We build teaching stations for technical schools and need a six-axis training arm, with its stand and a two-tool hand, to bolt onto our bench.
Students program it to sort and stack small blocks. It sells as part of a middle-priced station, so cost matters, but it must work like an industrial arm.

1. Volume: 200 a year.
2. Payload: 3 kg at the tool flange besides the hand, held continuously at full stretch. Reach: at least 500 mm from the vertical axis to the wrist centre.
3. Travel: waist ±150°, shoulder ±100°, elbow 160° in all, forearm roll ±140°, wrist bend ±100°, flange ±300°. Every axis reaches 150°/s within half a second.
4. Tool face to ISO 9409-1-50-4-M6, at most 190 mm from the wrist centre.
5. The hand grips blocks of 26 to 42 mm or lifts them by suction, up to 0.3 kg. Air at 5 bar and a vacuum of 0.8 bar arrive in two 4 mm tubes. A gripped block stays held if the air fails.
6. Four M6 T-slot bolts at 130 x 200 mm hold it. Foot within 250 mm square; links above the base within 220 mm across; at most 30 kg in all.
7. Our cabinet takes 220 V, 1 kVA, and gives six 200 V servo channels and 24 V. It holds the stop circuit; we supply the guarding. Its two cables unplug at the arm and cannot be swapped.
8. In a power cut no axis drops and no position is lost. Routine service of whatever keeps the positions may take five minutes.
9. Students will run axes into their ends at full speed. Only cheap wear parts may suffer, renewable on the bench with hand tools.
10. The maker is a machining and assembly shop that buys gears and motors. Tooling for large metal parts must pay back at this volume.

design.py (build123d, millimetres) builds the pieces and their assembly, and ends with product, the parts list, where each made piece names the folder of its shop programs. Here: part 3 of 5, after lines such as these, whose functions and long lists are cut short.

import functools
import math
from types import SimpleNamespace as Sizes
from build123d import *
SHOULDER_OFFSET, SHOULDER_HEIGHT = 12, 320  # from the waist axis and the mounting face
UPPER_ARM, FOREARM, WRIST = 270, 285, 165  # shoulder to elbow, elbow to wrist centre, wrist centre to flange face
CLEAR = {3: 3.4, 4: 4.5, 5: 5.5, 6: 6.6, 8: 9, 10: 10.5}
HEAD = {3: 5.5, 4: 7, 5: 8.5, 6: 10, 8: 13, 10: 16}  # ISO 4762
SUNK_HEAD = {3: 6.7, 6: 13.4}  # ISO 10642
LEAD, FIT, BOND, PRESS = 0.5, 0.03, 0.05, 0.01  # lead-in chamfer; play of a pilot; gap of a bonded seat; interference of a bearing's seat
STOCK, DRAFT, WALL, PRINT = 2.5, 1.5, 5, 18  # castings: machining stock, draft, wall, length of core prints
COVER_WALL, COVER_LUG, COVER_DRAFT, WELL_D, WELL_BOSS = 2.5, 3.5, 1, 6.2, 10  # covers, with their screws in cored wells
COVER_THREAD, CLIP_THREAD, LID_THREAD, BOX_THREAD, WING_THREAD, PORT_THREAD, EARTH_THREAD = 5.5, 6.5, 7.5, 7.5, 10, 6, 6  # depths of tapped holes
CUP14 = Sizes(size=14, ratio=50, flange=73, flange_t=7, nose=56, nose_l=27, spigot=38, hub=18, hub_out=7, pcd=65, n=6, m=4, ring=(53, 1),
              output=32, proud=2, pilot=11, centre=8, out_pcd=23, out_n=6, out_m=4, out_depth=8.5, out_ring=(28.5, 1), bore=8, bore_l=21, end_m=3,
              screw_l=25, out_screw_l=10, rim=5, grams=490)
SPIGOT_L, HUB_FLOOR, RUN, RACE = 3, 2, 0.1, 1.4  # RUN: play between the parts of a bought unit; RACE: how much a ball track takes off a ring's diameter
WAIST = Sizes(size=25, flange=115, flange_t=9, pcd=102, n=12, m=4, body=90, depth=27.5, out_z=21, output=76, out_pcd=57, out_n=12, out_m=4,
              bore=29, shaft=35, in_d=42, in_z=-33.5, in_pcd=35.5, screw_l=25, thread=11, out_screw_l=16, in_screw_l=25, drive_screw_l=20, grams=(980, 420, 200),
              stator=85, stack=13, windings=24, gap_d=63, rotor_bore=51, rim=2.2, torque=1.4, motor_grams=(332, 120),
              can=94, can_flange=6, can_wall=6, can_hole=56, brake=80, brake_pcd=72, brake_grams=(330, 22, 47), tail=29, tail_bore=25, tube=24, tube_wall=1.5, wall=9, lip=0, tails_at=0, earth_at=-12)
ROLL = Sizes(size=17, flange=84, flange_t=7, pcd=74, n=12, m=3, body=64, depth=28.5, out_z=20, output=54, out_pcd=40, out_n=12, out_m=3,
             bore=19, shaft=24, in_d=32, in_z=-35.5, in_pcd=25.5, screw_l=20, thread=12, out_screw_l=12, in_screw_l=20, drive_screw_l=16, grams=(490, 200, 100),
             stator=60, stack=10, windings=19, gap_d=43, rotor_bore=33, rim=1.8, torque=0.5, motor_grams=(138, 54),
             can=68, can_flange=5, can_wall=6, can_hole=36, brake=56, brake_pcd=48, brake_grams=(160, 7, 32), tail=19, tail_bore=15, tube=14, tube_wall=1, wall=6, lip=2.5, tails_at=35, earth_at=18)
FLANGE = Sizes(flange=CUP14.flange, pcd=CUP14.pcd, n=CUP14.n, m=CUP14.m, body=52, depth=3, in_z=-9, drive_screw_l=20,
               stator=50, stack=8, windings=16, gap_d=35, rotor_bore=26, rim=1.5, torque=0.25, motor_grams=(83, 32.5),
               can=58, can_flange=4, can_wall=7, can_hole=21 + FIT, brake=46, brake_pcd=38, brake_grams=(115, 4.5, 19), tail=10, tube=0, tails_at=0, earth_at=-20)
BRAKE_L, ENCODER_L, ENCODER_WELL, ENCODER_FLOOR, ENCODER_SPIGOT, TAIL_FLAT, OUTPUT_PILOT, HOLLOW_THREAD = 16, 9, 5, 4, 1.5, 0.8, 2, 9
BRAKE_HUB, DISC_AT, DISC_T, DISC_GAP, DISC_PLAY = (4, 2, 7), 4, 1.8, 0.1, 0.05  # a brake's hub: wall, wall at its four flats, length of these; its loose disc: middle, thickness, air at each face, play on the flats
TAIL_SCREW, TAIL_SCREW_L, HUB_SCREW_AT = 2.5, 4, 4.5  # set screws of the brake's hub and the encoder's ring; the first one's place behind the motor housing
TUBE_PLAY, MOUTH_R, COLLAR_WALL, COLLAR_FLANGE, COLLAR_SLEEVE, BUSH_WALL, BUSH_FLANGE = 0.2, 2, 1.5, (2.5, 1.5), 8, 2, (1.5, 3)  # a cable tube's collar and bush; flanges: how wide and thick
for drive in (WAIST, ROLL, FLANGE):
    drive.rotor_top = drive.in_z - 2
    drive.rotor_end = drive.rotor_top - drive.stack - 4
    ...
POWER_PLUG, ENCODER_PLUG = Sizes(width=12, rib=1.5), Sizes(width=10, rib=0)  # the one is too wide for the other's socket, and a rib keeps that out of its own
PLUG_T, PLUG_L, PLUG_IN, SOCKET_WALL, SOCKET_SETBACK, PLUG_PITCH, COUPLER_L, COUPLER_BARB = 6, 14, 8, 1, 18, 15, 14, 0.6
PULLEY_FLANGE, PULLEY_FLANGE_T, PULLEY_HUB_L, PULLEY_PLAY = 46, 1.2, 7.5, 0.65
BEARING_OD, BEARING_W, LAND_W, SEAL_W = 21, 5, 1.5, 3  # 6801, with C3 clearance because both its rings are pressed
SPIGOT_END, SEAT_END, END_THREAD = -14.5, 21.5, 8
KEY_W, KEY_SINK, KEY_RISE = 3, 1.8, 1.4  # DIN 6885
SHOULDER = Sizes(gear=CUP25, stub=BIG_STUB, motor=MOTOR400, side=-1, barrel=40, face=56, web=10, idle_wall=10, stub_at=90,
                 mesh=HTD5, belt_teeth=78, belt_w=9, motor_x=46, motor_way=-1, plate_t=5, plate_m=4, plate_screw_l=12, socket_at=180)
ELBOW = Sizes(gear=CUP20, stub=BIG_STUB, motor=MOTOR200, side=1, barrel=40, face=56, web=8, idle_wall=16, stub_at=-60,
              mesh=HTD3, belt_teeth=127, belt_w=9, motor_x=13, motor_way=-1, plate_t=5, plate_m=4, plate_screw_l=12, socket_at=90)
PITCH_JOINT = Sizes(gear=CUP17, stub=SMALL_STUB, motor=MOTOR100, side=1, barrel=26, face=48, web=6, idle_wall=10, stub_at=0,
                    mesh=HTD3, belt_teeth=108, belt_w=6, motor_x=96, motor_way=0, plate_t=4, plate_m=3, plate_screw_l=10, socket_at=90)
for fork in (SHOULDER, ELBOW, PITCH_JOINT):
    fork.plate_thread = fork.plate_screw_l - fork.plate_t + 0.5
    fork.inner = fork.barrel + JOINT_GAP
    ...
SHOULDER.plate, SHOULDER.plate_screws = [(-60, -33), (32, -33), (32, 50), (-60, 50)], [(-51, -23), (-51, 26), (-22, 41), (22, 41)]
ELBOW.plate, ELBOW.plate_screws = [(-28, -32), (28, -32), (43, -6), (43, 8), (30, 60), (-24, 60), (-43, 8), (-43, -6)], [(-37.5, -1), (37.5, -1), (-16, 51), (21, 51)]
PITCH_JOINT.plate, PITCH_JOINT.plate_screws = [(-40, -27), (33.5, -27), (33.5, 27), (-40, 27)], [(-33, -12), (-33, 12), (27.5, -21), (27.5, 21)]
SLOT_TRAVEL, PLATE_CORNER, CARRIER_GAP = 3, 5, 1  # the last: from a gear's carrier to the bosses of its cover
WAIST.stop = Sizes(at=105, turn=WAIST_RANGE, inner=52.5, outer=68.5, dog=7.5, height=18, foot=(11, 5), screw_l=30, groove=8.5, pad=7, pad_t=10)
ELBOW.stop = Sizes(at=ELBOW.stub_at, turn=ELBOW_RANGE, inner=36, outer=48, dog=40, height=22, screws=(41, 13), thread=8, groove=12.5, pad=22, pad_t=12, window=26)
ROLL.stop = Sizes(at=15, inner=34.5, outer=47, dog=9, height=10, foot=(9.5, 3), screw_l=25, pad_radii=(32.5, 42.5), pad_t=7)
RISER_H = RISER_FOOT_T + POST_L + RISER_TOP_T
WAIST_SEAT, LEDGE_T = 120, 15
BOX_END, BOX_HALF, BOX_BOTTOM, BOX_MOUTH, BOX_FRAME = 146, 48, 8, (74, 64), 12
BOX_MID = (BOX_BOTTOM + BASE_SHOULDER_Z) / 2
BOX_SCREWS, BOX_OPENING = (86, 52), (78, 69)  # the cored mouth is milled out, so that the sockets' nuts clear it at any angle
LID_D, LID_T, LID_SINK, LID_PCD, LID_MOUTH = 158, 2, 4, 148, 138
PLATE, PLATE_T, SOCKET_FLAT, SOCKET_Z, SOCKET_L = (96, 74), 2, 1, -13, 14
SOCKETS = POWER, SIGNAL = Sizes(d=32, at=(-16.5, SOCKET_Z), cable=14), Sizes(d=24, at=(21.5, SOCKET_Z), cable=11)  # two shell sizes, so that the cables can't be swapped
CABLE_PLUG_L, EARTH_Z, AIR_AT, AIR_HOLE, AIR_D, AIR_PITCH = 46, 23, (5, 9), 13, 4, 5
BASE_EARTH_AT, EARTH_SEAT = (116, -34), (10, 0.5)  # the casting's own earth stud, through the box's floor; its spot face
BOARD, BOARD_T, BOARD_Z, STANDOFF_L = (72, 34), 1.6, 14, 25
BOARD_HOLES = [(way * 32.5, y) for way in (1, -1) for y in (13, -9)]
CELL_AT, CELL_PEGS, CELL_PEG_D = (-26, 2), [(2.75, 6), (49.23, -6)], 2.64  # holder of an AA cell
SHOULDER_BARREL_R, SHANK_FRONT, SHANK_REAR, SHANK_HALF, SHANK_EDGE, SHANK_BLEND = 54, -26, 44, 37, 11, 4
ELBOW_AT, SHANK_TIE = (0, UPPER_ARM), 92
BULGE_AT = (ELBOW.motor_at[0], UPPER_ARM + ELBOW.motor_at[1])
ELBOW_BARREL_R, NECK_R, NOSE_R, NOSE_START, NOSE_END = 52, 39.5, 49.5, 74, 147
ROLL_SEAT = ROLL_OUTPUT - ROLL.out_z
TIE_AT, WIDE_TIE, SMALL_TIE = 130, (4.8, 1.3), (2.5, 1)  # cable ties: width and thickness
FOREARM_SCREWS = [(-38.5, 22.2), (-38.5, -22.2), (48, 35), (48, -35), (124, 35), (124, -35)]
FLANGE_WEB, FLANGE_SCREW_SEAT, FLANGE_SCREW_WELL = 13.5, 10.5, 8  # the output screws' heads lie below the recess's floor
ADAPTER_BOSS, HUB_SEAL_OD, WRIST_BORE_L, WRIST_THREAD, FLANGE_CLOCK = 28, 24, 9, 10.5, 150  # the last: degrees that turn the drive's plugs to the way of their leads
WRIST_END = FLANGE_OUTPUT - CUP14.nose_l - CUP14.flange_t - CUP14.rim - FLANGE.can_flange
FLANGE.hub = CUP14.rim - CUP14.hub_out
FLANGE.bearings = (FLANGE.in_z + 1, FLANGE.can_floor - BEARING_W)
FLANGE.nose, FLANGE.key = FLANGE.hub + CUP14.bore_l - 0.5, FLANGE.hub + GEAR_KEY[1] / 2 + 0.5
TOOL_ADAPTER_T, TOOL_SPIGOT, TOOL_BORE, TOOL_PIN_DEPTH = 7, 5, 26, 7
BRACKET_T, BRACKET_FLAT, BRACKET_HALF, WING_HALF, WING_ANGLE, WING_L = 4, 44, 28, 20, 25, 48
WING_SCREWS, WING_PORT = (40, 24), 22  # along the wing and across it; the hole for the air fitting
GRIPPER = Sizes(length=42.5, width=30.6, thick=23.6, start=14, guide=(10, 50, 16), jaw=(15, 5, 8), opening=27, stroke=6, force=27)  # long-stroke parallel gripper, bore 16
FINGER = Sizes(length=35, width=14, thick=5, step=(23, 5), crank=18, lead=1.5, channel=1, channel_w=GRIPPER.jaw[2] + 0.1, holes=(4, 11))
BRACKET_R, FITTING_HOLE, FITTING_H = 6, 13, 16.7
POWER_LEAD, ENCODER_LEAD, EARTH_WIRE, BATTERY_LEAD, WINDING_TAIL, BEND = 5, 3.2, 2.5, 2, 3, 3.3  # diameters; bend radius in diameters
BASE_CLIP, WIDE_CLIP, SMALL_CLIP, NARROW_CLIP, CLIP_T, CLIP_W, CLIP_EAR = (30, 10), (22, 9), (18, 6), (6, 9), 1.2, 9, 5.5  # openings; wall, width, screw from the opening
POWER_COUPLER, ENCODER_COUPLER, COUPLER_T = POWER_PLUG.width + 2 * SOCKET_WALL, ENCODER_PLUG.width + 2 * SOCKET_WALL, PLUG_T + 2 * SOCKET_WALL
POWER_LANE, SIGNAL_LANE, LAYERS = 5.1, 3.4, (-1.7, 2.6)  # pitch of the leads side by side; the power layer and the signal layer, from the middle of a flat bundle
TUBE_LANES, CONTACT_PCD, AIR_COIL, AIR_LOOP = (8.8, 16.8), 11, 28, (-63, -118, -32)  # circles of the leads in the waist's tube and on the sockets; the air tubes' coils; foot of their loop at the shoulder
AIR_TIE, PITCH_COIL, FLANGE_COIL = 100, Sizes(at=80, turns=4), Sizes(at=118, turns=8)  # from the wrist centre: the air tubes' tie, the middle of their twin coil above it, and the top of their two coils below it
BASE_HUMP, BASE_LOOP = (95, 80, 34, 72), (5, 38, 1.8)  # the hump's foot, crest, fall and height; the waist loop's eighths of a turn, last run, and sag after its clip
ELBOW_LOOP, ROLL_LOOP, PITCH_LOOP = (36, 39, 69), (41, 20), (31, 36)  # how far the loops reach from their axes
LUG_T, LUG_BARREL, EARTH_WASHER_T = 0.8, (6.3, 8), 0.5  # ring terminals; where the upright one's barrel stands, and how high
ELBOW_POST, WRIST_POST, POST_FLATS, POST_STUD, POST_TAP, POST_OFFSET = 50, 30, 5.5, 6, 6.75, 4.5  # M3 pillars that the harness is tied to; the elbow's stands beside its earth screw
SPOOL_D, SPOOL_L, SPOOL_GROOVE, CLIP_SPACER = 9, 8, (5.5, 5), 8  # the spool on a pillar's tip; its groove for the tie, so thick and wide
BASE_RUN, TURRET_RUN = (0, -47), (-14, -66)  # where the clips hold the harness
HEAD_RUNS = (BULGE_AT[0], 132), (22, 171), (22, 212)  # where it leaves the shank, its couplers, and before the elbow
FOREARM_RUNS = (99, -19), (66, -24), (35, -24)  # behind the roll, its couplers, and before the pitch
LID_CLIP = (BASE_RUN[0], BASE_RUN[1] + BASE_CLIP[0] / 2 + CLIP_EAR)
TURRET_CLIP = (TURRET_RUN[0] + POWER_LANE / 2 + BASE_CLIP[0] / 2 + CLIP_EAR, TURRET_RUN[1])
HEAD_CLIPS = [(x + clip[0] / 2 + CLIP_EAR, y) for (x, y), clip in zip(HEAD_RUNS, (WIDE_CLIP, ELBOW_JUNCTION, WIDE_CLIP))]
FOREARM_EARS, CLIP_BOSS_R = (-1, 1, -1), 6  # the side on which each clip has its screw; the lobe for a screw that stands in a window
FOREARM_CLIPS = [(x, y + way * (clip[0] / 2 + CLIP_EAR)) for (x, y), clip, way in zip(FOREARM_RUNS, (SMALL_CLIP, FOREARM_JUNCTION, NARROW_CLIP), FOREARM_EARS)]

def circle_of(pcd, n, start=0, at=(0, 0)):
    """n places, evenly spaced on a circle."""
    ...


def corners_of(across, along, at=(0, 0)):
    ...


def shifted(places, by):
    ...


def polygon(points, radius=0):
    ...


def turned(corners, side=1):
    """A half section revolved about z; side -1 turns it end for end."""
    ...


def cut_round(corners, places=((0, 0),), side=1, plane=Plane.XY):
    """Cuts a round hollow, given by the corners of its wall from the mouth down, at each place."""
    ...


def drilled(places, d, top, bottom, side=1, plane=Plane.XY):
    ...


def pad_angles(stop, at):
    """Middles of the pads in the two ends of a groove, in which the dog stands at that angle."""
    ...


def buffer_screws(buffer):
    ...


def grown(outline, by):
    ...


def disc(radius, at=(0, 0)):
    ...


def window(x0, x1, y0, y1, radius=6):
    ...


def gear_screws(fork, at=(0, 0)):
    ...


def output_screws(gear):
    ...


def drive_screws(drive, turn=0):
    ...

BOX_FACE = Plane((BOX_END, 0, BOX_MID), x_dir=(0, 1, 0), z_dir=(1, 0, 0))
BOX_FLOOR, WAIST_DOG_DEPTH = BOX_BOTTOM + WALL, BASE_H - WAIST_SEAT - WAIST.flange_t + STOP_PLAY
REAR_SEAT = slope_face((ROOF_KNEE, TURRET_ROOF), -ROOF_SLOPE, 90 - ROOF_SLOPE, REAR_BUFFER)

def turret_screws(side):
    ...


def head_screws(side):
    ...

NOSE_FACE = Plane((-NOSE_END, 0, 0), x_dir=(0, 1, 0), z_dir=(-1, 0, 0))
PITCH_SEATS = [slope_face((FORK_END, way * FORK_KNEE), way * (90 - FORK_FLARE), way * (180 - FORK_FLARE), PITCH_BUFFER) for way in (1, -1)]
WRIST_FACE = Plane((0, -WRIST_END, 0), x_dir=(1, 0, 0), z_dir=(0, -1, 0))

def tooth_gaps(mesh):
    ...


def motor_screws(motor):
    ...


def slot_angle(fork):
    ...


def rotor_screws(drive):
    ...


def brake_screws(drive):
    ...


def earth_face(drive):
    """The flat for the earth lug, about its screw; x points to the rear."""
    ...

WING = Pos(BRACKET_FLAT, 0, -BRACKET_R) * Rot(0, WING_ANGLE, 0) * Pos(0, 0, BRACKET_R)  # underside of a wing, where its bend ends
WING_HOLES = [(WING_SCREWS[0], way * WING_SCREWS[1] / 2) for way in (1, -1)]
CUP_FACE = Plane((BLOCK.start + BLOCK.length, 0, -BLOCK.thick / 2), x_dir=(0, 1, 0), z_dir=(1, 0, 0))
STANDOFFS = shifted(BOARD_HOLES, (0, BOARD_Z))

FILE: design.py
def make_base_lid():
    with BuildPart() as lid:
        with BuildSketch():
            Circle(LID_D / 2)
            with Locations(*circle_of(LID_PCD, 4, 45), LID_CLIP):
                Circle(CLEAR[3] / 2, mode=Mode.SUBTRACT)
        extrude(amount=LID_T)
    return lid.part


def flatted(d, flat):
    with BuildSketch() as shape:
        Circle(d / 2)
        add(window(d / 2 - flat, d, -d, d, 0), mode=Mode.SUBTRACT)
    return shape.sketch


def plate_holes():
    return [*[(at, CLEAR[4]) for at in (*corners_of(*BOX_SCREWS), (0, EARTH_Z))], *[(at, CLEAR[3]) for at in STANDOFFS], (AIR_AT, AIR_HOLE)]


def make_connector_plate():
    with BuildPart() as plate:
        with BuildSketch():
            RectangleRounded(*PLATE, PLATE_CORNER)
            for at, d in plate_holes():
                add(disc(d / 2, at), mode=Mode.SUBTRACT)
            for socket in SOCKETS:  # the flat keeps a socket from turning
                add(Pos(*socket.at) * flatted(socket.d + 0.3, SOCKET_FLAT), mode=Mode.SUBTRACT)
        extrude(amount=PLATE_T)
    return plate.part


def make_battery_board():
    with BuildPart() as board:
        with BuildSketch():
            Rectangle(*BOARD)
            with Locations(*BOARD_HOLES):
                Circle(1.6, mode=Mode.SUBTRACT)
            with Locations(*shifted(CELL_PEGS, CELL_AT)):
                Circle(CELL_PEG_D / 2, mode=Mode.SUBTRACT)
        extrude(amount=BOARD_T)
    return board.part


# ================================================================ bought: fasteners, bearings, seals
def hexagon(across_flats):
    with BuildSketch() as shape:
        RegularPolygon(across_flats / 2, 6, major_radius=False)
    return shape.sketch


def keyed_screw(corners, key, top, depth):
    with BuildPart() as screw:
        add(turned(corners))
        extrude(Plane.XY.offset(top) * hexagon(key), depth, dir=(0, 0, -1), mode=Mode.SUBTRACT)
    return screw.part


@functools.cache
def make_screw(m, length):  # ISO 4762
    return keyed_screw([(0, -length), (m, -length), (m, 0), (HEAD[m], 0), (HEAD[m], m, m / 10), (0, m)], {3: 2.5, 4: 3, 5: 4, 6: 5, 8: 6, 10: 8}[m], m, m / 2)


@functools.cache
def make_button_screw(m, length):  # ISO 7380
    head, height = 1.9 * m, 0.55 * m
    return keyed_screw([(0, -length), (m, -length), (m, 0), (head, 0), (head, 0.2 * height), (0.8 * head, 0.7 * height), (0.55 * head, height), (0, height)], m / 2 + 0.5, height, 0.6 * height)


def make_sunk_screw(m, length):  # ISO 10642
    return keyed_screw([(0, -length), (m, -length), (m, (m - SUNK_HEAD[m]) / 2), (SUNK_HEAD[m], 0), (0, 0)], 2 * m / 3, 0, 0.4 * m)


def make_set_screw(m, length):  # ISO 4026
    return keyed_screw([(0, -length), (m, -length, 0.4), (m, 0), (0, 0)], m / 2, 0, m / 2)


def make_ring(bore, outside, width):
    return turned([(bore, 0), (outside, 0), (outside, width), (bore, width)])


def make_nut(m, across_flats, height):
    with BuildPart() as nut:
        extrude(hexagon(across_flats), height)
        drilled([(0, 0)], m, height, 0)
    return nut.part


def make_pin(d, length):  # ISO 2338 and ISO 8734
    return turned([(0, 0), (d, 0, LEAD), (d, length, LEAD), (0, length)])


def make_post(length):
    """A hexagonal pillar with an M3 stud; its flats face along x."""
    with BuildPart() as post:
        extrude(Rot(0, 0, 30) * hexagon(POST_FLATS), length)
        add(turned([(0, -POST_STUD), (3, -POST_STUD, 0.3), (3, 0), (0, 0)]))
        drilled([(0, 0)], 3, length, length - POST_STUD)
    return post.part


def make_key(length):  # DIN 6885 A; x is 0 at its shaft's surface
    with BuildPart() as key:
        with BuildSketch(Plane.YZ.offset(-KEY_SINK)):
            SlotOverall(length, KEY_W, 90)
        extrude(amount=KEY_W)
    return key.part


def raceway(shoulder, width):
    return [(shoulder, 0.3 * width), (shoulder - RACE, 0.4 * width), (shoulder - RACE, 0.6 * width), (shoulder, 0.7 * width)]


def make_inner_ring(bore, outside, width):
    shoulder = bore + 0.32 * (outside - bore)
    return turned([(bore, 0, 0.3), (shoulder, 0), *raceway(shoulder, width), (shoulder, width), (bore, width, 0.3)])


def make_outer_ring(bore, outside, width):
    shield, lip = bore + 0.32 * (outside - bore) + RUN, outside - 0.32 * (outside - bore)
    return turned([(outside, 0, 0.3), (outside, width, 0.3), (lip, width), (lip, width - 0.3), (shield, width - 0.3), *raceway(shield, width)[::-1], (shield, 0.3), (lip, 0.3), (lip, 0)])


def make_shaft_seal(shaft, bore):
    return turned([(bore + 0.1, 0), (bore + 0.1, SEAL_W), (shaft + 1, SEAL_W), (shaft - 0.2, 1.2), (shaft + 1.5, 0.8), (shaft + 2, SEAL_W - 1), (bore - 2, SEAL_W - 1), (bore - 2, 0)])


def make_o_ring(bore, cord):
    with BuildPart() as ring:
        Torus((bore + cord) / 2, cord / 2)
    return ring.part


def ring_groove(ring, face, way):
    """Corners of a face groove that squeezes an O-ring by a quarter, from its inner wall outward."""
    bore, cord = ring
    inner, outer, floor = bore - 0.2 * cord, bore + 2.6 * cord, face + way * 0.75 * cord
    return [(inner, face), (inner, floor), (outer, floor), (outer, face)]


# ================================================================ bought: strain wave gears
def cup_bore(gear):
    return round(2.4 * gear.size, 1)


def make_cup_housing(gear, more_holes=()):
    """Circular spline and the crossed roller bearing's outer ring."""
    rear, room, race = gear.nose_l + gear.flange_t, cup_bore(gear) + 1.6, gear.out_depth + 3
    with BuildPart() as housing:
        add(turned([(gear.output + RUN, gear.proud), (gear.nose - FIT, gear.proud, LEAD), (gear.nose - FIT, gear.nose_l), (gear.flange, gear.nose_l, 0.3), (gear.flange, rear, 0.3), *ring_groove(gear.ring, rear, -1)[::-1],
                    (gear.spigot - FIT, rear), (gear.spigot - FIT, rear + SPIGOT_L, 0.3), (room, rear + SPIGOT_L), (room, race), (gear.output + RUN, race)]))
        drilled(circle_of(gear.pcd, gear.n, 180 / gear.n), CLEAR[gear.m], rear, gear.nose_l)
        for place in more_holes:
            drilled([place], CLEAR[3], rear, gear.nose_l)
    return housing.part


def make_cup_flexspline(gear):
    """The toothed cup and the bearing's inner ring, which is the output."""
    rim, bore, floor = gear.nose_l + gear.flange_t, cup_bore(gear), gear.out_depth + 3 + RUN / 2
    with BuildPart() as flexspline:
        add(turned([(gear.pilot, 0, 0.3), *ring_groove(gear.out_ring, 0, 1), (gear.output - FIT, 0, 0.3), (gear.output - FIT, floor), (bore + 1.2, floor), (bore + 1.2, rim), (bore, rim), (bore, floor + 1),
                    (gear.centre, floor + 1), (gear.centre, 4), (gear.pilot, 4)]))
        drilled(output_screws(gear), gear.out_m, gear.out_depth, 0)
    return flexspline.part


def make_cup_wave_generator(gear):
    """z is 0 at its hub's face; the cam lies half a millimetre below the cup's rim."""
    cam, top, end = cup_bore(gear) - 2 * RUN, -gear.hub_out - 0.5, -gear.bore_l - HUB_FLOOR
    with BuildPart() as generator:
        add(turned([(gear.bore, 0, 0.3), (gear.hub, 0, LEAD), (gear.hub, top), (cam, top), (cam, top - 7), (gear.hub, top - 7), (gear.hub, end), (CLEAR[gear.end_m], end), (CLEAR[gear.end_m], -gear.bore_l), (gear.bore, -gear.bore_l)]))
        extrude(window(0, gear.bore / 2 + KEY_RISE, -KEY_W / 2, KEY_W / 2, 0), gear.bore_l, dir=(0, 0, -1), mode=Mode.SUBTRACT)
    return generator.part


def make_hollow_housing(drive):
    top, room, wall = drive.out_z - 3, cup_bore(drive) + 1.6, 5 - drive.depth
    with BuildPart() as housing:
        add(turned([(drive.in_d + RUN, -drive.depth), (drive.body - FIT, -drive.depth, LEAD), (drive.body - FIT, 0), (drive.flange, 0, 0.3), (drive.flange, drive.flange_t, LEAD), (drive.body, drive.flange_t),
                    (drive.body, top, LEAD), (drive.output + RUN, top), (drive.output + RUN, 2), (room, 2), (room, wall), (drive.in_d + RUN, wall)]))
        drilled(circle_of(drive.pcd, drive.n), CLEAR[drive.m], drive.flange_t, 0)
        drilled(drive_screws(drive), CLEAR[3], drive.flange_t, 0)
    return housing.part


def make_hollow_flexspline(drive):
    bore, rim, floor = cup_bore(drive), 5.5 - drive.depth, 2 + RUN / 2
    with BuildPart() as flexspline:
        add(turned([(drive.shaft + RUN, drive.out_z), (drive.output - FIT, drive.out_z, 0.3), (drive.output - FIT, floor), (bore + 1.2, floor), (bore + 1.2, rim), (bore, rim), (bore, 0), (drive.shaft + RUN, 0)]))
        drilled(circle_of(drive.out_pcd, drive.out_n), drive.out_m, drive.out_z, drive.out_z - HOLLOW_THREAD)
    return flexspline.part


def make_hollow_wave_generator(drive):
    cam, low = cup_bore(drive) - 2 * RUN, 6 - drive.depth
    with BuildPart() as generator:
        add(turned([(drive.bore, drive.in_z, 0.3), (drive.in_d - FIT, drive.in_z, 0.3), (drive.in_d - FIT, low), (cam, low), (cam, low + 8), (drive.shaft, low + 8), (drive.shaft, drive.out_z - 1), (drive.bore, drive.out_z - 1)]))
        drilled(rotor_screws(drive), 3, drive.in_z + HOLLOW_THREAD, drive.in_z)
    return generator.part


# ================================================================ bought: motors, brakes, encoders
def stator_slots(drive):
    with BuildSketch() as slots:
        with PolarLocations(drive.lead_r, 18):
            Rectangle((drive.stator - drive.gap_d) / 2 - 4, drive.lead_r / 6)
    return slots.sketch


def make_stator(drive):
    with BuildPart() as stack:
        add(turned([(drive.gap_d, drive.stack_end), (drive.stator, drive.stack_end, 0.3), (drive.stator, drive.stack_end + drive.stack), (drive.gap_d, drive.stack_end + drive.stack)]))
        extrude(Plane.XY.offset(drive.stack_end) * stator_slots(drive), drive.stack, mode=Mode.SUBTRACT)
    return stack.part


def make_windings(drive):
    head = drive.stack_end - drive.winding_end
    with BuildPart() as windings:
        extrude(Plane.XY.offset(drive.stack_end) * stator_slots(drive), drive.stack)
        for low in (drive.winding_end, drive.stack_end + drive.stack):
            add(turned([(drive.gap_d + 1, low, 0.8), (drive.stator - 4, low, 0.8), (drive.stator - 4, low + head, 0.8), (drive.gap_d + 1, low + head, 0.8)]))
    return windings.part


def make_rotor(drive):
    return turned([(drive.rotor_bore, drive.rotor_end), (drive.gap_d - 1, drive.rotor_end), (drive.gap_d - 1, drive.rotor_top), (drive.rotor_bore, drive.rotor_top, 0.3)])


def hub_d(drive):
    return drive.tail + 2 * BRAKE_HUB[0]


def make_brake(drive):
    """Closed by its springs, opened by 24 V. It centres in the motor housing, and the encoder in it."""
    bore, room, recess, top, end = hub_d(drive) + 1, drive.brake_pcd - 10, drive.tail + 13, drive.can_end, drive.brake_end
    plate, armature = [end + DISC_AT + way * (DISC_T / 2 + DISC_GAP) for way in (-1, 1)]
    with BuildPart() as brake:
        add(turned([(bore, top + ENCODER_SPIGOT), (drive.can_hole - FIT, top + ENCODER_SPIGOT, 0.3), (drive.can_hole - FIT, top), (drive.brake, top, LEAD), (drive.brake, end, LEAD), (recess, end, 0.3), (recess, end + ENCODER_SPIGOT + 0.2),
                    (bore, end + ENCODER_SPIGOT + 0.2), (bore, plate), (room, plate), (room, armature), (bore, armature)]))
        drilled(brake_screws(drive), CLEAR[3], top, end)
    return brake.part


def hub_square(drive):
    """Four flats on a brake's hub; the corners stay round."""
    with BuildSketch() as square:
        Circle(hub_d(drive) / 2)
        add(polygon(corners_of(*[drive.tail + 2 * BRAKE_HUB[1]] * 2)), mode=Mode.INTERSECT)
    return square.sketch


def tail_screws(drive):
    """Heights of the set screws in the brake's hub and in the encoder's ring."""
    return drive.can_end - HUB_SCREW_AT, (drive.brake_end + drive.tail_end) / 2


def fit_to_tail(drive, screw_z):
    """A flatted bore, and a set screw that bears on the flat."""
    extrude(Plane.XY.offset(drive.encoder_end) * flatted(drive.tail, TAIL_FLAT - FIT), ENCODER_L + BRAKE_L, mode=Mode.SUBTRACT)
    drilled([(0, screw_z)], TAIL_SCREW, drive.tail, 0, plane=Plane.YZ)


def make_brake_hub(drive):
    with BuildPart() as hub:
        extrude(Plane.XY.offset(drive.brake_end) * hub_square(drive), BRAKE_L, dir=(0, 0, 1))
        chamfer(hub.faces().sort_by(Axis.Z)[0].edges(), LEAD)
        extrude(Plane.XY.offset(drive.can_end) * disc(hub_d(drive) / 2), BRAKE_L - BRAKE_HUB[2], dir=(0, 0, -1))
        fit_to_tail(drive, tail_screws(drive)[0])
    return hub.part


def make_brake_disc(drive):
    """It slides on the hub's flats, so that both faces brake wherever the hub stands, and it comes off with the brake."""
    with BuildPart() as rotor:
        with BuildSketch(Plane.XY.offset(drive.brake_end + DISC_AT)):
            Circle((drive.brake_pcd - 11) / 2)
            add(grown(hub_square(drive), DISC_PLAY), mode=Mode.SUBTRACT)
        extrude(amount=DISC_T / 2, both=True)
    return rotor.part


def plug_outline(kind, grow=0):
    """A plug's section; the cut corner is its key."""
    w, t, rib = kind.width / 2 + grow, PLUG_T / 2 + grow, kind.rib
    groove = [(-rib / 2, -t), (-rib / 2, rib - t), (rib / 2, rib - t), (rib / 2, -t)] if rib else []
    return polygon([(-w, -t), *groove, (w, -t), (w, t - 1.5), (w - 1.5, t), (-w, t)])


def socket_outline(kind):
    return polygon(corners_of(kind.width + 2 * SOCKET_WALL, PLUG_T + 2 * SOCKET_WALL), 0.5)


def make_plug(kind):
    """z is 0 at its socket's mouth; the lead leaves at its back."""
    with BuildPart() as plug:
        extrude(Plane.XY.offset(PLUG_IN) * plug_outline(kind, PRESS), PLUG_L, dir=(0, 0, -1))
        chamfer(plug.faces().sort_by(Axis.Z)[-1].edges(), 0.4)
    return plug.part


def make_coupler(kind):
    """A socket on the end of a lead; z is 0 at its mouth. Its clip snaps in between a barb and a shoulder."""
    face, front, back = COUPLER_T / 2, (COUPLER_L - CLIP_W) / 2, (COUPLER_L + CLIP_W) / 2
    with BuildPart() as socket:
        extrude(socket_outline(kind), COUPLER_L, dir=(0, 0, 1))
        for catch in (polygon([(face, 0), (face + COUPLER_BARB, front), (face, front)]), window(face, face + SOCKET_WALL, back, COUPLER_L, 0)):
            extrude(Plane.YZ * catch, kind.width / 2, both=True)
        extrude(plug_outline(kind), PLUG_IN, dir=(0, 0, 1), mode=Mode.SUBTRACT)
    return socket.part


def make_encoder(drive):
    top, end, room, spigot = drive.brake_end, drive.encoder_end, hub_d(drive) + 1, drive.tail + 13 - FIT
    bore = drive.tube + 2 * BUSH_WALL if drive.tube else 0
    with BuildPart() as case:
        add(turned([(room, top + ENCODER_SPIGOT), (spigot, top + ENCODER_SPIGOT, 0.3), (spigot, top), (drive.brake, top, LEAD), (drive.brake, end, LEAD),
                    (bore, end, 0.3) if bore else (0, end), (bore, end + ENCODER_FLOOR), (room, end + ENCODER_FLOOR)]))
        cut_round([(WELL_D, -end), (WELL_D, -end - ENCODER_WELL), (CLEAR[3], -end - ENCODER_WELL), (CLEAR[3], -top)], brake_screws(drive), -1)
        extrude(Pos(0, drive.socket_r, end) * plug_outline(ENCODER_PLUG), PLUG_IN, dir=(0, 0, 1), mode=Mode.SUBTRACT)
    return case.part


def make_encoder_ring(drive):
    with BuildPart() as ring:
        extrude(Plane.XY.offset(drive.tail_end) * disc(hub_d(drive) / 2), drive.brake_end - drive.tail_end, dir=(0, 0, 1))
        fit_to_tail(drive, tail_screws(drive)[1])
    return ring.part


def motor_sockets(motor):
    """The mouths of a servo motor's power and encoder sockets; both open toward its rear."""
    return [(way * PLUG_PITCH / 2, motor.side / 2 + SOCKET_WALL + PLUG_T / 2, SOCKET_SETBACK - motor.length) for way in (-1, 1)]


def motor_drum(motor, play):
    """The rotor, brake and encoder shaft inside the case."""
    drum, low, high = motor.side / 2 + play, 0.3 * motor.length - motor.length, -motor.flange_t - 5
    return [(0, low - play / 2), (drum, low - play / 2), (drum, high + play / 2), (motor.shaft + play, high + play / 2)]


def make_servo_motor(motor):
    with BuildSketch() as flange:
        RectangleRounded(motor.side, motor.side, motor.corner)
    with BuildSketch() as body:
        Rectangle(motor.side, motor.side)
        relief = motor.pcd / 2 / math.sqrt(2) - HEAD[motor.m] / 2 - 0.5
        with Locations(*corners_of(motor.side + 2 * relief, motor.side + 2 * relief)):
            RectangleRounded(motor.side, motor.side, HEAD[motor.m] / 2 + 0.5, mode=Mode.SUBTRACT)
    with BuildPart() as case:
        extrude(flange.sketch, -motor.flange_t)
        extrude(body.sketch, -motor.length)
        add(turned([(0, 0), (motor.pilot - FIT, 0), (motor.pilot - FIT, motor.pilot_l, 0.3), (0, motor.pilot_l)]))
        drilled(motor_screws(motor), CLEAR[motor.m], 0, -motor.flange_t)
        add(turned([*motor_drum(motor, RUN), (motor.shaft + RUN, motor.pilot_l), (0, motor.pilot_l)]), mode=Mode.SUBTRACT)
        for socket, kind in zip(motor_sockets(motor), (POWER_PLUG, ENCODER_PLUG)):
            extrude(Pos(*socket) * socket_outline(kind), PLUG_IN + 3, dir=(0, 0, 1))
            extrude(Pos(*socket) * plug_outline(kind), PLUG_IN, dir=(0, 0, 1), mode=Mode.SUBTRACT)
    return case.part


def make_servo_shaft(motor):
    """With its key, and a tapped centre hole."""
    length = motor.shaft_l - 13
    with BuildPart() as shaft:
        add(turned([*motor_drum(motor, 0), (motor.shaft, motor.shaft_l, LEAD), (0, motor.shaft_l)]))
        with BuildSketch(Plane.YZ.offset(motor.shaft / 2 - 1)):
            with Locations((0, motor.shaft_l - 2 - length / 2)):
                SlotOverall(length, motor.key, 90)
        extrude(amount=1 + 0.4 * motor.key)
        drilled([(0, 0)], motor.key, motor.shaft_l, motor.shaft_l - END_THREAD)
    return shaft.part


# ================================================================ bought: belts and motor pulleys
def set_screw_z(fork):
    return -fork.belt_w / 2 - PULLEY_PLAY - PULLEY_FLANGE_T - PULLEY_HUB_L / 2


def make_motor_pulley(fork):
    """z is 0 in the middle of the belt; the hub points to the motor."""
    motor, od, half = fork.motor, fork.mesh.od, fork.belt_w / 2 + PULLEY_PLAY
    cheek, end = half + PULLEY_FLANGE_T, -half - PULLEY_FLANGE_T - PULLEY_HUB_L
    with BuildPart() as pulley:
        add(turned([(motor.shaft, end, 0.3), (motor.hub, end, LEAD), (motor.hub, -cheek), (PULLEY_FLANGE, -cheek), (PULLEY_FLANGE, -half), (od, -half), (od, half), (PULLEY_FLANGE, half), (PULLEY_FLANGE, cheek), (motor.shaft, cheek)]))
        extrude(tooth_gaps(fork.mesh), half, both=True, mode=Mode.SUBTRACT)
        extrude(window(0, motor.shaft / 2 + 0.46 * motor.key, -motor.key / 2, motor.key / 2, 0), -end, both=True, mode=Mode.SUBTRACT)
        drilled([(0, set_screw_z(fork))], 4, motor.hub, 0, plane=Plane((0, 0, 0), x_dir=(-1, 0, 0), z_dir=(0, 1, 0)))
    return pulley.part


def make_belt(fork):
    """Round two equal pulleys: the gear's at the origin, the motor's along x."""
    mesh, run, radius = fork.mesh, fork.centres, fork.mesh.pd / 2

    def point(along, depth):
        lap, along = divmod(along, run + math.pi * radius)
        angle, reach = max(along - run, 0) / radius, radius - mesh.land - depth
        x, y = min(along, run) + reach * math.sin(angle), reach * math.cos(angle)
        return (run - x, -y) if lap else (x, y)

    tooth = [(-u, depth) for u, depth in mesh.tooth[::-1]] + mesh.tooth
    with BuildPart() as belt:
        with BuildSketch():
            SlotCenterPoint((run / 2, 0), (run, 0), mesh.pd + 2 * mesh.back)
            add(Face(Wire.make_polygon([point((k + 0.5) * mesh.pitch + u, depth) for k in range(fork.belt_teeth) for u, depth in tooth][::-1])), mode=Mode.SUBTRACT)
        extrude(amount=fork.belt_w / 2, both=True)
    return belt.part


# ================================================================ bought: connectors, grommets, clips and ties
def make_panel_socket(d):
    """z is 0 at the connector plate's outer face."""
    with BuildPart() as socket:
        extrude(flatted(d, SOCKET_FLAT), -SOCKET_L)
        add(turned([(0, 0), (d + 6, 0), (d + 6, 2, LEAD), (d, 2), (d, SOCKET_L, LEAD), (d - 4, SOCKET_L), (d - 4, 4), (0, 4)]))
        extrude(Plane.XY.offset(4) * window(d / 2 - 3, d / 2 - 1.5, -1, 1, 0), SOCKET_L - 4)
    return socket.part


def make_cable_plug(socket):
    d, nut, nose, gland = socket.d, socket.d + 4, socket.d - 4 - RUN, socket.cable + 6
    with BuildPart() as plug:
        add(turned([(0, 4), (nose, 4, LEAD), (nose, SOCKET_L), (d, SOCKET_L), (d, 4), (nut, 4, LEAD), (nut, 20, 1), (d - 2, 20), (d - 2, CABLE_PLUG_L - 12),
                    (gland, CABLE_PLUG_L - 8), (gland, CABLE_PLUG_L, 1), (0, CABLE_PLUG_L)]))
        extrude(Plane.XY.offset(4) * window(d / 2 - 3.1, d / 2 - 1.5, -1.1, 1.1, 0), SOCKET_L - 4, mode=Mode.SUBTRACT)
    return plug.part


def make_earth_lug(m):
    with BuildPart() as lug:
        add(make_ring(m + 0.3, 2 * m, LUG_T))
        extrude(window(0.75 * m, 3 * m, -0.375 * m, 0.375 * m, 0), LUG_T)
        with Locations((2.5 * m, 0, m / 2)):
            Cylinder(m / 2, 1.5 * m, rotation=(0, 90, 0))
    return lug.part


def make_upright_lug():
    reach, height = LUG_BARREL
    with BuildPart() as lug:
        add(make_ring(4.3, 8, LUG_T))
        extrude(window(3, reach, -1.5, 1.5, 0), LUG_T)
        extrude(disc(2, (reach, 0)), height)
    return lug.part


def make_grommet(hole, wall, air_at=None):
    """z is 0 at the wall's outer face; a blind one, or pierced for the two air tubes."""
    lip = 3.5 if hole > 20 else 1.2  # a cored hole strays further than a cut one
    with BuildPart() as grommet:
        add(turned([(0, 1.5), (hole + 4, 1.5, 1), (hole + 4, 0), (hole, 0), (hole, -wall), (hole + lip, -wall - 0.6), (hole - 1, -wall - 2), *([(hole - 8, -wall - 2), (hole - 8, -1), (0, -1)] if hole > 20 else [(0, -wall - 2)])]))
        if air_at is not None:
            drilled([(air_at, way * AIR_PITCH / 2) for way in (1, -1)], AIR_D + 0.1, 2, -wall - 2)
    return grommet.part


def make_cable_clip(opening):
    """The harness runs along y through it; the screw stands at the origin."""
    width, height = opening
    with BuildPart() as clip:
        with BuildSketch(Plane.XZ):
            add(window(-CLIP_EAR - width - CLIP_T, CLIP_T - CLIP_EAR, 0, height + 2 * CLIP_T, 2))
            add(window(-CLIP_EAR - width / 2, 4, 0, 2 * CLIP_T, 0))
            add(window(-CLIP_EAR - width, -CLIP_EAR, CLIP_T, CLIP_T + height, 0.5), mode=Mode.SUBTRACT)
        extrude(amount=CLIP_W / 2, both=True)
        drilled([(0, 0)], CLEAR[3], 2 * CLIP_T, 0)
    return clip.part


def make_cable_tie(bundle, head_x, strap):
    """Drawn shut round a bundle's section; its head lies on that at x = head_x."""
    width, thick = strap
    with BuildPart() as tie:
        with BuildSketch():
            add(grown(bundle, thick))
            add(bundle, mode=Mode.SUBTRACT)
        extrude(amount=width / 2, both=True)
        with Locations((head_x + 2 * thick, 0)):
            Box(4 * thick, width + 1.2, width + 2 * thick)
    return tie.part


def make_link_tie(section, reach):
    """Round a link's section and the two air tubes, which lie on it at x = reach."""
    crest = reach + AIR_D + 0.3
    with BuildSketch() as bundle:
        add(section)
        add(polygon([(reach - 4, -16), (crest, -AIR_PITCH), (crest, AIR_PITCH), (reach - 4, 16)]))
    return make_cable_tie(bundle.sketch, crest, WIDE_TIE)


def make_post_tie(width, depth):
    """In the groove of a post's spool, and round the leads that lie against its flanges on the -x side."""
    core, rim = SPOOL_GROOVE[0] / 2, SPOOL_D / 2
    half = [(core, core / math.sqrt(3)), (0, 2 * core / math.sqrt(3)), (-rim - 1, width / 2), (-rim - depth, width / 2)]
    return make_cable_tie(polygon(half + [(x, -y) for x, y in half[::-1]]), core, SMALL_TIE)


# ================================================================ bought: gripper, suction cup and fittings
GUIDE_START = GRIPPER.start + GRIPPER.length
JAW_START = GUIDE_START + GRIPPER.guide[0]


def jaw_slider(play, stroke):
    """The part of a jaw that runs in the guide, about the jaw's inner face."""
    wide, neck, foot = GRIPPER.jaw[2] / 2 + 1.5 + play, GRIPPER.jaw[2] / 2 + play, GUIDE_START + 2 - play
    with BuildPart() as slider:
        half = [(foot, wide), (JAW_START - 2 + play, wide), (JAW_START - 2 + play, neck), (JAW_START, neck)]
        extrude(Plane.XZ.offset(-GRIPPER.jaw[1] - 1) * polygon(half + [(x, -z) for x, z in half[::-1]]), GRIPPER.jaw[1] + 2 + stroke, dir=(0, -1, 0))
    return slider.part


def make_gripper():
    """z is 0 at the face that lies on the wing."""
    middle = Pos(Z=-GRIPPER.thick / 2)
    with BuildPart() as body:
        extrude(middle * Plane.YZ.offset(GRIPPER.start).location * window(-GRIPPER.width / 2, GRIPPER.width / 2, -GRIPPER.thick / 2, GRIPPER.thick / 2, 1), GRIPPER.length, dir=(1, 0, 0))
        extrude(middle * window(GUIDE_START, JAW_START, -GRIPPER.guide[1] / 2, GRIPPER.guide[1] / 2, 1), GRIPPER.guide[2] / 2, both=True)
        for turn in (0, 180):
            add(middle * Rot(turn, 0, 0) * Pos(Y=GRIPPER.opening / 2) * jaw_slider(RUN / 2, GRIPPER.stroke), mode=Mode.SUBTRACT)
        drilled(WING_HOLES, 4, 0, -WING_THREAD)
        drilled([(WING_PORT, 0)], 5, 0, -PORT_THREAD)
    return body.part


def make_jaw():
    length, thick, width = GRIPPER.jaw
    with BuildPart() as jaw:
        add(jaw_slider(0, 0))
        extrude(window(JAW_START, JAW_START + length, 0, thick, 0), (width - FIT) / 2, both=True)
        drilled([(JAW_START + 0.5 + x, 0) for x in FINGER.holes], 3, 0, -thick, plane=Plane.XZ)
    return jaw.part


def make_push_in_fitting():
    with BuildPart() as fitting:
        add(turned([(0, -4), (5, -4, LEAD), (5, 0), (9.8, 0), (9.8, FITTING_H - 2.2, 0.6), (6, FITTING_H - 2.2), (6, FITTING_H - 1.1), (8, FITTING_H - 1.1), (8, FITTING_H, 0.3), (0, FITTING_H)]))
        extrude(hexagon(10), 4)
        cut_round([(AIR_D + 0.2, FITTING_H), (AIR_D + 0.2, FITTING_H - 15), (2.5, FITTING_H - 15), (2.5, -4)])
    return fitting.part


def make_cup_fitting():
    with BuildPart() as fitting:
        add(turned([(0, -4.5), (5, -4.5, LEAD), (5, 0), (4.5, 3), (4.5, 5), (5.8, 5), (4.5, 6.6), (4.5, 7), (0, 7)]))
        extrude(hexagon(8), 3)
        drilled([(0, 0)], 2.2, 7, -4.5)
    return fitting.part


def make_suction_cup():
    return turned([(4.5, 3), (8.5, 3), (8.5, 6.2), (15.4, 8.4), (20, 11.5), (20, 12), (19, 12), (14, 9.8), (4.5, 9.8), (4.5, 6.6), (5.8, 5), (4.5, 5)])

# ================================================================ where everything stands
FORKS, HOLLOWS, IN_LINE, FLIP = (SHOULDER, ELBOW, PITCH_JOINT), (WAIST, ROLL), (WAIST, ROLL, FLANGE), Rot(180, 0, 0)
BASE = Pos(Z=RISER_H)
BOX = BASE * BOX_FACE.location
BOARD_AT = BOX * Pos(0, BOARD_Z, -STANDOFF_L) * Rot(0, 180, 0)
SHOULDER.link = Pos(-SHOULDER_OFFSET, 0, RISER_H + SHOULDER_HEIGHT) * Rot(90, 0, 0)
ELBOW.link = SHOULDER.link * Pos(Y=UPPER_ARM)
PITCH_JOINT.link = ELBOW.link * Pos(X=-FOREARM)
WAIST.at = BASE * Pos(Z=WAIST_SEAT)
ROLL.at = ELBOW.link * NOSE_FACE.location * Pos(Z=ROLL_SEAT - NOSE_END)
for fork in FORKS:
    fork.drive, fork.idle = (fork.link, fork.link * FLIP)[::fork.side]
    fork.idle *= Rot(0, 0, -fork.side * fork.stub_at)
    fork.angle, half_tooth = fork.side * slot_angle(fork), 180 / fork.mesh.teeth
    fork.gear_at = fork.drive * Pos(Z=fork.output)
    fork.web_at = fork.gear_at * Pos(Z=-fork.web) * FLIP
    fork.input_at = fork.drive * Pos(Z=fork.hub) * Rot(0, 0, fork.angle + 90 + half_tooth)
    fork.seat = fork.drive * Pos(fork.motor_at[0], fork.side * fork.motor_at[1], fork.face)
    fork.case_at = fork.seat * Rot(0, 0, fork.socket_at - 90)
    fork.shaft_at = fork.seat * Rot(0, 0, fork.angle + 90 + half_tooth * (1 - fork.belt_teeth % 2))
    fork.pulley_at = fork.shaft_at * Pos(Z=fork.belt - fork.face)
    fork.plate_at = fork.link * Pos(*fork.motor_at, fork.face if fork.side > 0 else -fork.face - fork.plate_t)
    fork.plate_holes = [(x, fork.side * y) for x, y in fork.plate_screws]
    fork.bearing_at = fork.idle * Pos(Z=fork.barrel - fork.stub.width)
    fork.plugs = [fork.case_at * Pos(*socket) for socket in motor_sockets(fork.motor)]
TOOL = Pos(-SHOULDER_OFFSET - FOREARM, 0, RISER_H + SHOULDER_HEIGHT + UPPER_ARM - WRIST)  # the flange's face
FLANGE_GEAR = TOOL * Pos(Z=FLANGE_WEB)
ADAPTER_AT = FLANGE_GEAR * Pos(Z=CUP14.nose_l + CUP14.flange_t)
FLANGE_HUB = ADAPTER_AT * Pos(Z=CUP14.hub_out) * Rot(0, 0, FLANGE_CLOCK)
FLANGE.at = ADAPTER_AT * Pos(Z=CUP14.rim) * Rot(0, 0, FLANGE_CLOCK) * FLIP
WAIST.heads, ROLL.heads, FLANGE.heads = WAIST.flange_t, ROLL.flange_t, CUP14.rim + CUP14.flange_t
for drive in IN_LINE:
    drive.encoder_plug = drive.at * Pos(0, drive.socket_r, drive.encoder_end)
    drive.tails, drive.earth = drive.at * Rot(0, 0, drive.tails_at), drive.at * earth_face(drive).location
    drive.jacket = drive.tails * Pos((drive.brake + POWER_LANE) / 2, 0, drive.brake_end - 2)  # where the jacket of its flying lead begins
for drive in HOLLOWS:
    drive.block_at = drive.at * Pos(Z=drive.flange_t) * Rot(0, 0, drive.stop.at)
DOG_AT, BUFFERS_AT = ELBOW.idle * Pos(Z=ELBOW.ledge), [SHOULDER.link * REAR_SEAT.location, *[PITCH_JOINT.link * seat.location for seat in PITCH_SEATS]]
BRACKET_AT = TOOL * Pos(Z=-TOOL_ADAPTER_T - BRACKET_T)
WINGS = GRIPPER_AT, BLOCK_AT = [BRACKET_AT * Rot(0, 0, turn) * WING for turn in (0, 180)]
JAWS = [GRIPPER_AT * Pos(Z=-GRIPPER.thick / 2) * Rot(turn, 0, 0) * Pos(Y=GRIPPER.opening / 2) for turn in (0, 180)]
FINGERS = [jaw * Pos(JAW_START + 0.5, GRIPPER.jaw[1] + FINGER.thick - FINGER.channel) * Rot(90, 0, 0) for jaw in JAWS]
ELBOW_EARTH, BASE_EARTH = ELBOW.web_at * Pos(X=-POST_OFFSET) * Rot(0, 0, -90), BASE * Pos(*BASE_EARTH_AT, BOX_FLOOR) * Rot(0, 0, 180)
BASE_STUD = BASE * Pos(*BASE_EARTH_AT, BOX_BOTTOM + EARTH_SEAT[1]) * FLIP
POSTS = ELBOW.web_at * Pos(X=POST_OFFSET), PITCH_JOINT.web_at * Rot(0, 0, -90)
SPOOLS = [post * Pos(Z=length) for post, length in zip(POSTS, (ELBOW_POST, WRIST_POST))]
ELBOW_TIE_AT, WRIST_TIE_AT = [spool * Pos(Z=SPOOL_L / 2) for spool in SPOOLS]
BASE_CLIP_AT = BASE * Pos(*LID_CLIP, LID_SINK) * Rot(0, 0, 90)
CUP_AT = BLOCK_AT * CUP_FACE.location
TURRET_CLIP_AT = SHOULDER.link * Pos(*TURRET_CLIP, SHOULDER.face)
HEAD_CLIPS_AT = [SHOULDER.link * Pos(*clip, -ELBOW.face) * FLIP for clip in HEAD_CLIPS]
FOREARM_CLIPS_AT = [PITCH_JOINT.link * Pos(*clip, -PITCH_JOINT.face) * Rot(0, 0, way * 90) * FLIP for clip, way in zip(FOREARM_CLIPS, FOREARM_EARS)]
CLIPS, SPACERS = [TURRET_CLIP_AT, *HEAD_CLIPS_AT, FOREARM_CLIPS_AT[1]], FOREARM_CLIPS_AT[::2]  # clips that lie on their link, and those that stand on a spacer
# Mouths of the couplers, in a power row over a signal row: the roll's, the flange's and the pitch's at the elbow, and the flange's in the forearm.
POWER_COUPLERS, ENCODER_COUPLERS = [[clip * Pos(-CLIP_EAR - x, -COUPLER_L / 2, CLIP_T + row * COUPLER_T) * Rot(-90, 0, turn)
                                     for clip, x in (*[(HEAD_CLIPS_AT[1], (2.5 - k) * width) for k in range(3)], (FOREARM_CLIPS_AT[1], POWER_COUPLER / 2))]
                                    for width, row, turn in ((POWER_COUPLER, 1.5, 180), (ENCODER_COUPLER, 0.5, 0))]
COVERS = {"Turret cable cover": (SHOULDER.link, SHOULDER.face, 1, turret_screws(1)), "Turret belt cover": (SHOULDER.link, SHOULDER.face, -1, turret_screws(-1)),
          "Upper arm belt cover": (SHOULDER.link, ELBOW.face, 1, head_screws(1)), "Upper arm cable cover": (SHOULDER.link, ELBOW.face, -1, head_screws(-1)),
          "Forearm belt cover": (PITCH_JOINT.link, PITCH_JOINT.face, 1, FOREARM_SCREWS), "Forearm cable cover": (PITCH_JOINT.link, PITCH_JOINT.face, -1, FOREARM_SCREWS)}
SHANK_REACH = (SHANK_REAR - SHANK_FRONT) / 2 + SHANK_HALF * math.tan(math.radians(DRAFT))
SHANK_TIE_AT = SHOULDER.link * Plane(((SHANK_FRONT + SHANK_REAR) / 2, SHANK_TIE, 0), x_dir=(-1, 0, 0), z_dir=(0, 1, 0)).location
NOSE_TIE_AT = ELBOW.link * Plane((-TIE_AT, 0, 0), x_dir=(0, 0, -1), z_dir=(-1, 0, 0)).location
AIR_TIE_AT = PITCH_JOINT.link * WRIST_FACE.offset(AIR_TIE - WRIST_END).location
WASHER_T = {3: 0.5, 4: 0.8, 10: 2}  # ISO 7089


def each(frame, places, z, piece, side=1):
    """A copy at each place; side -1 turns it end for end."""
    return [frame * Pos(*place, z) * (FLIP if side < 0 else Pos()) * piece for place in places]


def seated(frame, ring, face, way):
    return frame * Pos(Z=face + way * 0.375 * ring[1]) * make_o_ring(*ring)


def gear_bolts(fork):
    return each(fork.drive, gear_screws(fork), fork.rear + fork.gear.rim, make_screw(fork.gear.m, fork.gear.screw_l))


def output_bolts(fork):
    return each(fork.gear_at, output_screws(fork.gear), -fork.web, make_screw(fork.gear.out_m, fork.gear.out_screw_l), -1)


def motor_bolts(frame, motor):
    return each(frame, motor_screws(motor), -motor.flange_t, make_screw(motor.m, motor.screw_l), -1)


def plate_washers(fork):
    m = fork.plate_m
    return each(fork.seat, fork.plate_holes, fork.plate_t, make_ring(CLEAR[m] - 0.2, 2 * m + 1, WASHER_T[m]))


def plate_bolts(fork):
    return each(fork.seat, fork.plate_holes, fork.plate_t + WASHER_T[fork.plate_m], make_screw(fork.plate_m, fork.plate_screw_l))


def stub_bearing(stub):
    return stub.bore, stub.od, stub.width


def hollow_bolts(drive):
    """All but the two that hold the stop block."""
    return each(drive.block_at, circle_of(drive.pcd, drive.n, -180 / drive.n)[2:], 0, make_screw(drive.m, drive.screw_l))


def drive_bolts(drive):
    return each(drive.at, drive_screws(drive), drive.heads, make_screw(3, drive.drive_screw_l))


def stop_pads(frame, stop, at, z, piece):
    return [frame * Rot(0, 0, angle) * Pos(Z=z) * piece for angle in pad_angles(stop, at)]


def set_on_tail(drive):
    return [drive.at * Pos(drive.tail / 2 - TAIL_FLAT + TAIL_SCREW_L, 0, z) * Rot(0, 90, 0) * make_set_screw(TAIL_SCREW, TAIL_SCREW_L) for z in tail_screws(drive)]


def buffer_bolts(frame, buffer):
    return each(frame, buffer_screws(buffer), buffer.under_head, make_button_screw(3, buffer.screw_l))


def hollow_output_bolts(drive):
    return each(drive.at, circle_of(drive.out_pcd, drive.out_n), drive.out_z + drive.wall, make_screw(drive.out_m, drive.out_screw_l))


def rotor_bolts(drive):
    return each(drive.at, rotor_screws(drive), drive.rotor_end, make_screw(3, drive.in_screw_l), -1)


# ================================================================ harness
def point(frame, x=0, y=0, z=0):
    return (frame * Pos(x, y, z)).position


def listed(vector):
    return [round(v, 3) + 0 for v in vector]


def lead(d, finish, corners):
    """A cable that runs straight from corner to corner, and bends round each; a corner is (body, point)."""
    ways = [(b[1] - a[1]).normalized() for a, b in zip(corners, corners[1:])]
    through = [(*corners[0], ways[0])]
    for (body, at), before, after in zip(corners[1:], ways, ways[1:]):
        tangent = BEND * d * math.tan(math.radians(before.get_angle(after)) / 2)
        through += [(body, at - before * tangent, before), (body, at + after * tangent, after)] if tangent > 0.5 else [(body, at, after)]
    through.append((*corners[-1], ways[-1]))
    return {"d": d, "finish": finish, "through": [[body, listed(at), listed(way)] for body, at, way in through]}


def on(body, frame, *points):
    return [(body, point(frame, *at)) for at in points]


def jog(body, start, end, way):
    """The two corners of an S-bend between parallel runs."""
    step = end - start
    tangent = way * step.length**2 / (4 * step.dot(way))
    return [(body, start + tangent), (body, end - tangent)]


def behind(body, plug, reach=0):
    return body, point(plug, z=PLUG_IN - PLUG_L - reach)


def into(body, plug, *corners):
    return [*corners, behind(body, plug)]


def to_coupler(body, coupler, start):
    """From a clip to the back of a coupler."""
    end = point(coupler, z=COUPLER_L)
    return [*jog(body, start, end, -Plane(coupler).z_dir), (body, end)]


def from_coupler(body, coupler, end):
    """From the plug in a coupler to a clip."""
    plug = behind(body, coupler)
    return [plug, *jog(body, plug[1], end, -Plane(coupler).z_dir)]


def contact(socket, k, pcd=CONTACT_PCD):
    return circle_of(pcd, 6, 0, socket.at)[k]


def from_socket(at, layer):
    """To the crest of a hump, whose slack lets the connector plate come out for a change of the cell."""
    (across, height), (foot, crest, _, top) = at, BASE_HUMP
    return on("base", BOX, (*at, PLATE_T - SOCKET_L)) + on("base", BASE, (foot + layer, across, BOX_MID + height), (crest + layer, across, top + layer))


def up_the_waist(across, layer, lane, rise=5):
    """Down to the clip on the lid, round a loop that takes the waist's twist, and up the tube."""
    (eighths, last, sag), fall, top = BASE_LOOP, BASE_HUMP[2] + across / 2 - layer, BASE_HUMP[3] + layer
    run, low = BASE_RUN[1] + across, LID_SINK + CLIP_T + BASE_CLIP[1] / 2 + layer
    ring = [Vector(*circle_of(-2 * run / math.cos(math.pi / 8), 1, -112.5 - 45 * k)[0]) for k in range(eighths + 1)]
    ring[-1] = ring[-2] + (ring[-1] - ring[-2]).normalized() * (last - across)
    loop = [(corner.X, corner.Y, low - (sag if k else 0)) for k, corner in enumerate(ring)]
    return (on("base", BASE, (fall, run, top), (fall, run, low), *loop, (*lane, low - sag))
            + on("turret", BASE, (*lane, WAIST_SEAT + WAIST.out_z + WAIST.wall + rise)))


def outer_lane(k):
    return circle_of(TUBE_LANES[1], 7, 45)[k]


def power_up(axis):
    """The power lead of the shoulder (1) to the flange (5), from its socket into the turret."""
    return from_socket(contact(POWER, axis), LAYERS[0]) + up_the_waist((2.7 - axis) * POWER_LANE, LAYERS[0], circle_of(TUBE_LANES[0], 5, 225)[axis - 1])


def signal_up(axis):
    return from_socket(contact(SIGNAL, axis), LAYERS[1]) + up_the_waist((4.6 - axis) * SIGNAL_LANE, LAYERS[1], outer_lane((6, 5, 4, 3, 0)[axis - 1]))


def to_the_waist_drive(socket, layer, end, beside, low):
    """Over the hump, and down beside the drive."""
    at = end[1]
    return [*from_socket(contact(socket, 0), layer), *on("base", BASE, (*beside, BASE_HUMP[3] + layer), (*beside, low), (at.X, at.Y, low)), end]


def through_the_turret_clip(x, layer, before=42):
    return on("turret", SHOULDER.link, (TURRET_RUN[0] + x, TURRET_RUN[1] - before, SHOULDER.face + CLIP_T + BASE_CLIP[1] / 2 + layer))


def to_the_shoulder_motor(x, layer, plug, wide, level):
    """Through the turret's clip, which takes the waist's twist off the plug, and back over the motor's end."""
    (clip,), at, turn = through_the_turret_clip(x, layer, 68), point(SHOULDER.link.inverse() * plug), TURRET_RUN[1] + 26
    start = point(SHOULDER.link.inverse(), *clip[1])
    return into("turret", plug, clip, *on("turret", SHOULDER.link, (start.X, turn, start.Z), (start.X + wide, turn, level), (at.X, at.Y, level)))


def on_the_head(k, x, layer):
    """A place in the first (0) or last (2) clip on the upper arm's head."""
    return point(SHOULDER.link, HEAD_RUNS[k][0] + x, HEAD_RUNS[k][1], layer - ELBOW.face - CLIP_T - WIDE_CLIP[1] / 2)


def up_the_arm(x, layer):
    """A flat bundle of two layers: through the turret's clip and the shoulder's stub, up the shank, and out under the elbow motor to the head's first clip."""
    k, over, lane = layer, SHOULDER.face + CLIP_T + BASE_CLIP[1] / 2, HEAD_RUNS[0][0] + x
    under_motor = BULGE_AT[1] - ELBOW.motor.side / 2 - 5.4
    return (through_the_turret_clip(x, k) + on("turret", SHOULDER.link, (TURRET_RUN[0] + x, TURRET_RUN[1] + 14, over + k), (x, k, over + k))
            + on("upper arm", SHOULDER.link, (x, k, 12 + k), (lane, under_motor + k, 12 + k), (lane, under_motor + k, -on_the_head(0, x, k).Y)))


def to_the_elbow_motor(x, layer, plug, past, reach):
    """Through the head's first clip, and under the couplers."""
    return into("upper arm", plug, *up_the_arm(x, layer), ("upper arm", on_the_head(0, x, layer) + Vector(0, 0, past)), behind("upper arm", plug, reach))


def to_the_junction(x, layer, coupler):
    return up_the_arm(x, layer) + to_coupler("upper arm", coupler, on_the_head(0, x, layer) + Vector(0, 0, 2))


def across_the_elbow(across, layer):
    """From the head's last clip once round the elbow's axis, under the cover, and in through the stub to the tie on the post."""
    inset, clip = layer - LAYERS[0], on_the_head(2, across, layer)
    reach, low, z, x = ELBOW_LOOP[0] - inset, inset - ELBOW_LOOP[1], across - ELBOW_LOOP[2], POST_OFFSET - (SPOOL_D + POWER_LANE) / 2 - inset
    loop = [(reach, -18, z), (reach, reach, z), (-reach, reach, z), (-reach, low, z), (x, low, z), (x, -across, z)]
    return [("upper arm", clip + Vector(0, 0, 12)), *on("upper arm", ELBOW.link, *loop), *on("elbow", ELBOW.link, (x, -across, -point(ELBOW_TIE_AT).Y))]


def from_the_junction(across, layer, coupler):
    return from_coupler("upper arm", coupler, on_the_head(2, across, layer)) + across_the_elbow(across, layer)


def in_the_forearm(k, y, z):
    """A place in the forearm's first (0) or last (2) clip, from the middle of its opening."""
    (x, middle), (_, height) = FOREARM_RUNS[k], NARROW_CLIP if k else SMALL_CLIP
    return point(PITCH_JOINT.link, x, middle + y, z - PITCH_JOINT.face - CLIP_SPACER - CLIP_T - height / 2)


def down_the_forearm(across, layer, coupler, side, level):
    """Round the post in a loop that takes the roll's twist, through the roll drive's tube, and side by side behind the pitch motor to the forearm's first clip."""
    path, power, (reach, before) = from_the_junction(across, layer, coupler), layer < 0, ROLL_LOOP
    tie, knee = point(ELBOW.link.inverse(), *path[-1][1]), reach * math.tan(math.pi / 8)
    y, z, lane = side * (POWER_LANE if power else SIGNAL_LANE) / 2, -layer, side * (POWER_LANE / 2 if power else POWER_LANE + SIGNAL_LANE / 2)
    x, clip = PITCH_JOINT.motor_x + PITCH_JOINT.motor.side / 2 + (5 if power else 5.8), in_the_forearm(0, lane, 0)
    loop = [(tie.X, tie.Y), (-9, -reach - 2), (knee + 3, 1 - reach), (reach, -knee), (reach, knee), (knee, reach), (-before - y, reach)]
    return (path + on("elbow", ELBOW.link, *[(*corner, level) for corner in loop], (-before - y, y, z))
            + on("forearm", PITCH_JOINT.link, (x, y, z), (x, lane - 2, -22), (x, FOREARM_RUNS[0][1] + lane, -clip.Y))), clip


def to_the_pitch_motor(across, layer, coupler, level, plug, turn):
    (path, clip), at = down_the_forearm(across, layer, coupler, 1, level), point(plug)
    return into("forearm", plug, *path, ("forearm", clip - Vector(turn, 0, 0)), ("forearm", Vector(at.X, clip.Y + 3, at.Z)))


def to_the_forearm_junction(across, layer, couplers, level):
    path, clip = down_the_forearm(across, layer, couplers[1], -1, level)
    return path + to_coupler("forearm", couplers[3], clip - Vector(CLIP_W / 2, 0, 0))


def into_the_wrist(layer, coupler, x, over):
    """Once round the pitch axis, under the cover, and in through the stub to the tie on the post."""
    (reach, last), y, z = PITCH_LOOP, -(SPOOL_D + POWER_LANE) / 2, -PITCH_JOINT.face - over
    clip, loop = in_the_forearm(2, 0, layer), [(0, -reach, z), (-reach, -reach, z), (-reach, reach, z), (last, reach, z), (last, y, z), (x, y, z)]
    return [*from_coupler("forearm", coupler, clip + Vector(3, 0, 0)), ("forearm", clip - Vector(10, 0, 0)), *on("forearm", PITCH_JOINT.link, *loop), *on("wrist", PITCH_JOINT.link, (x, y, -point(WRIST_TIE_AT).Y))]


def to_the_flange(layer, coupler, x, over, end, reach):
    """With the coupler parted and the tie cut, the drive comes out with its two leads."""
    path = into_the_wrist(layer, coupler, x, over)
    return [*path, ("wrist", path[-1][1] - Vector(0, 27.5, 0)), ("wrist", end[1] + Vector(0, 0, reach)), end]


def jacket(body, drive, reach=0):
    return body, point(drive.jacket, z=-reach)
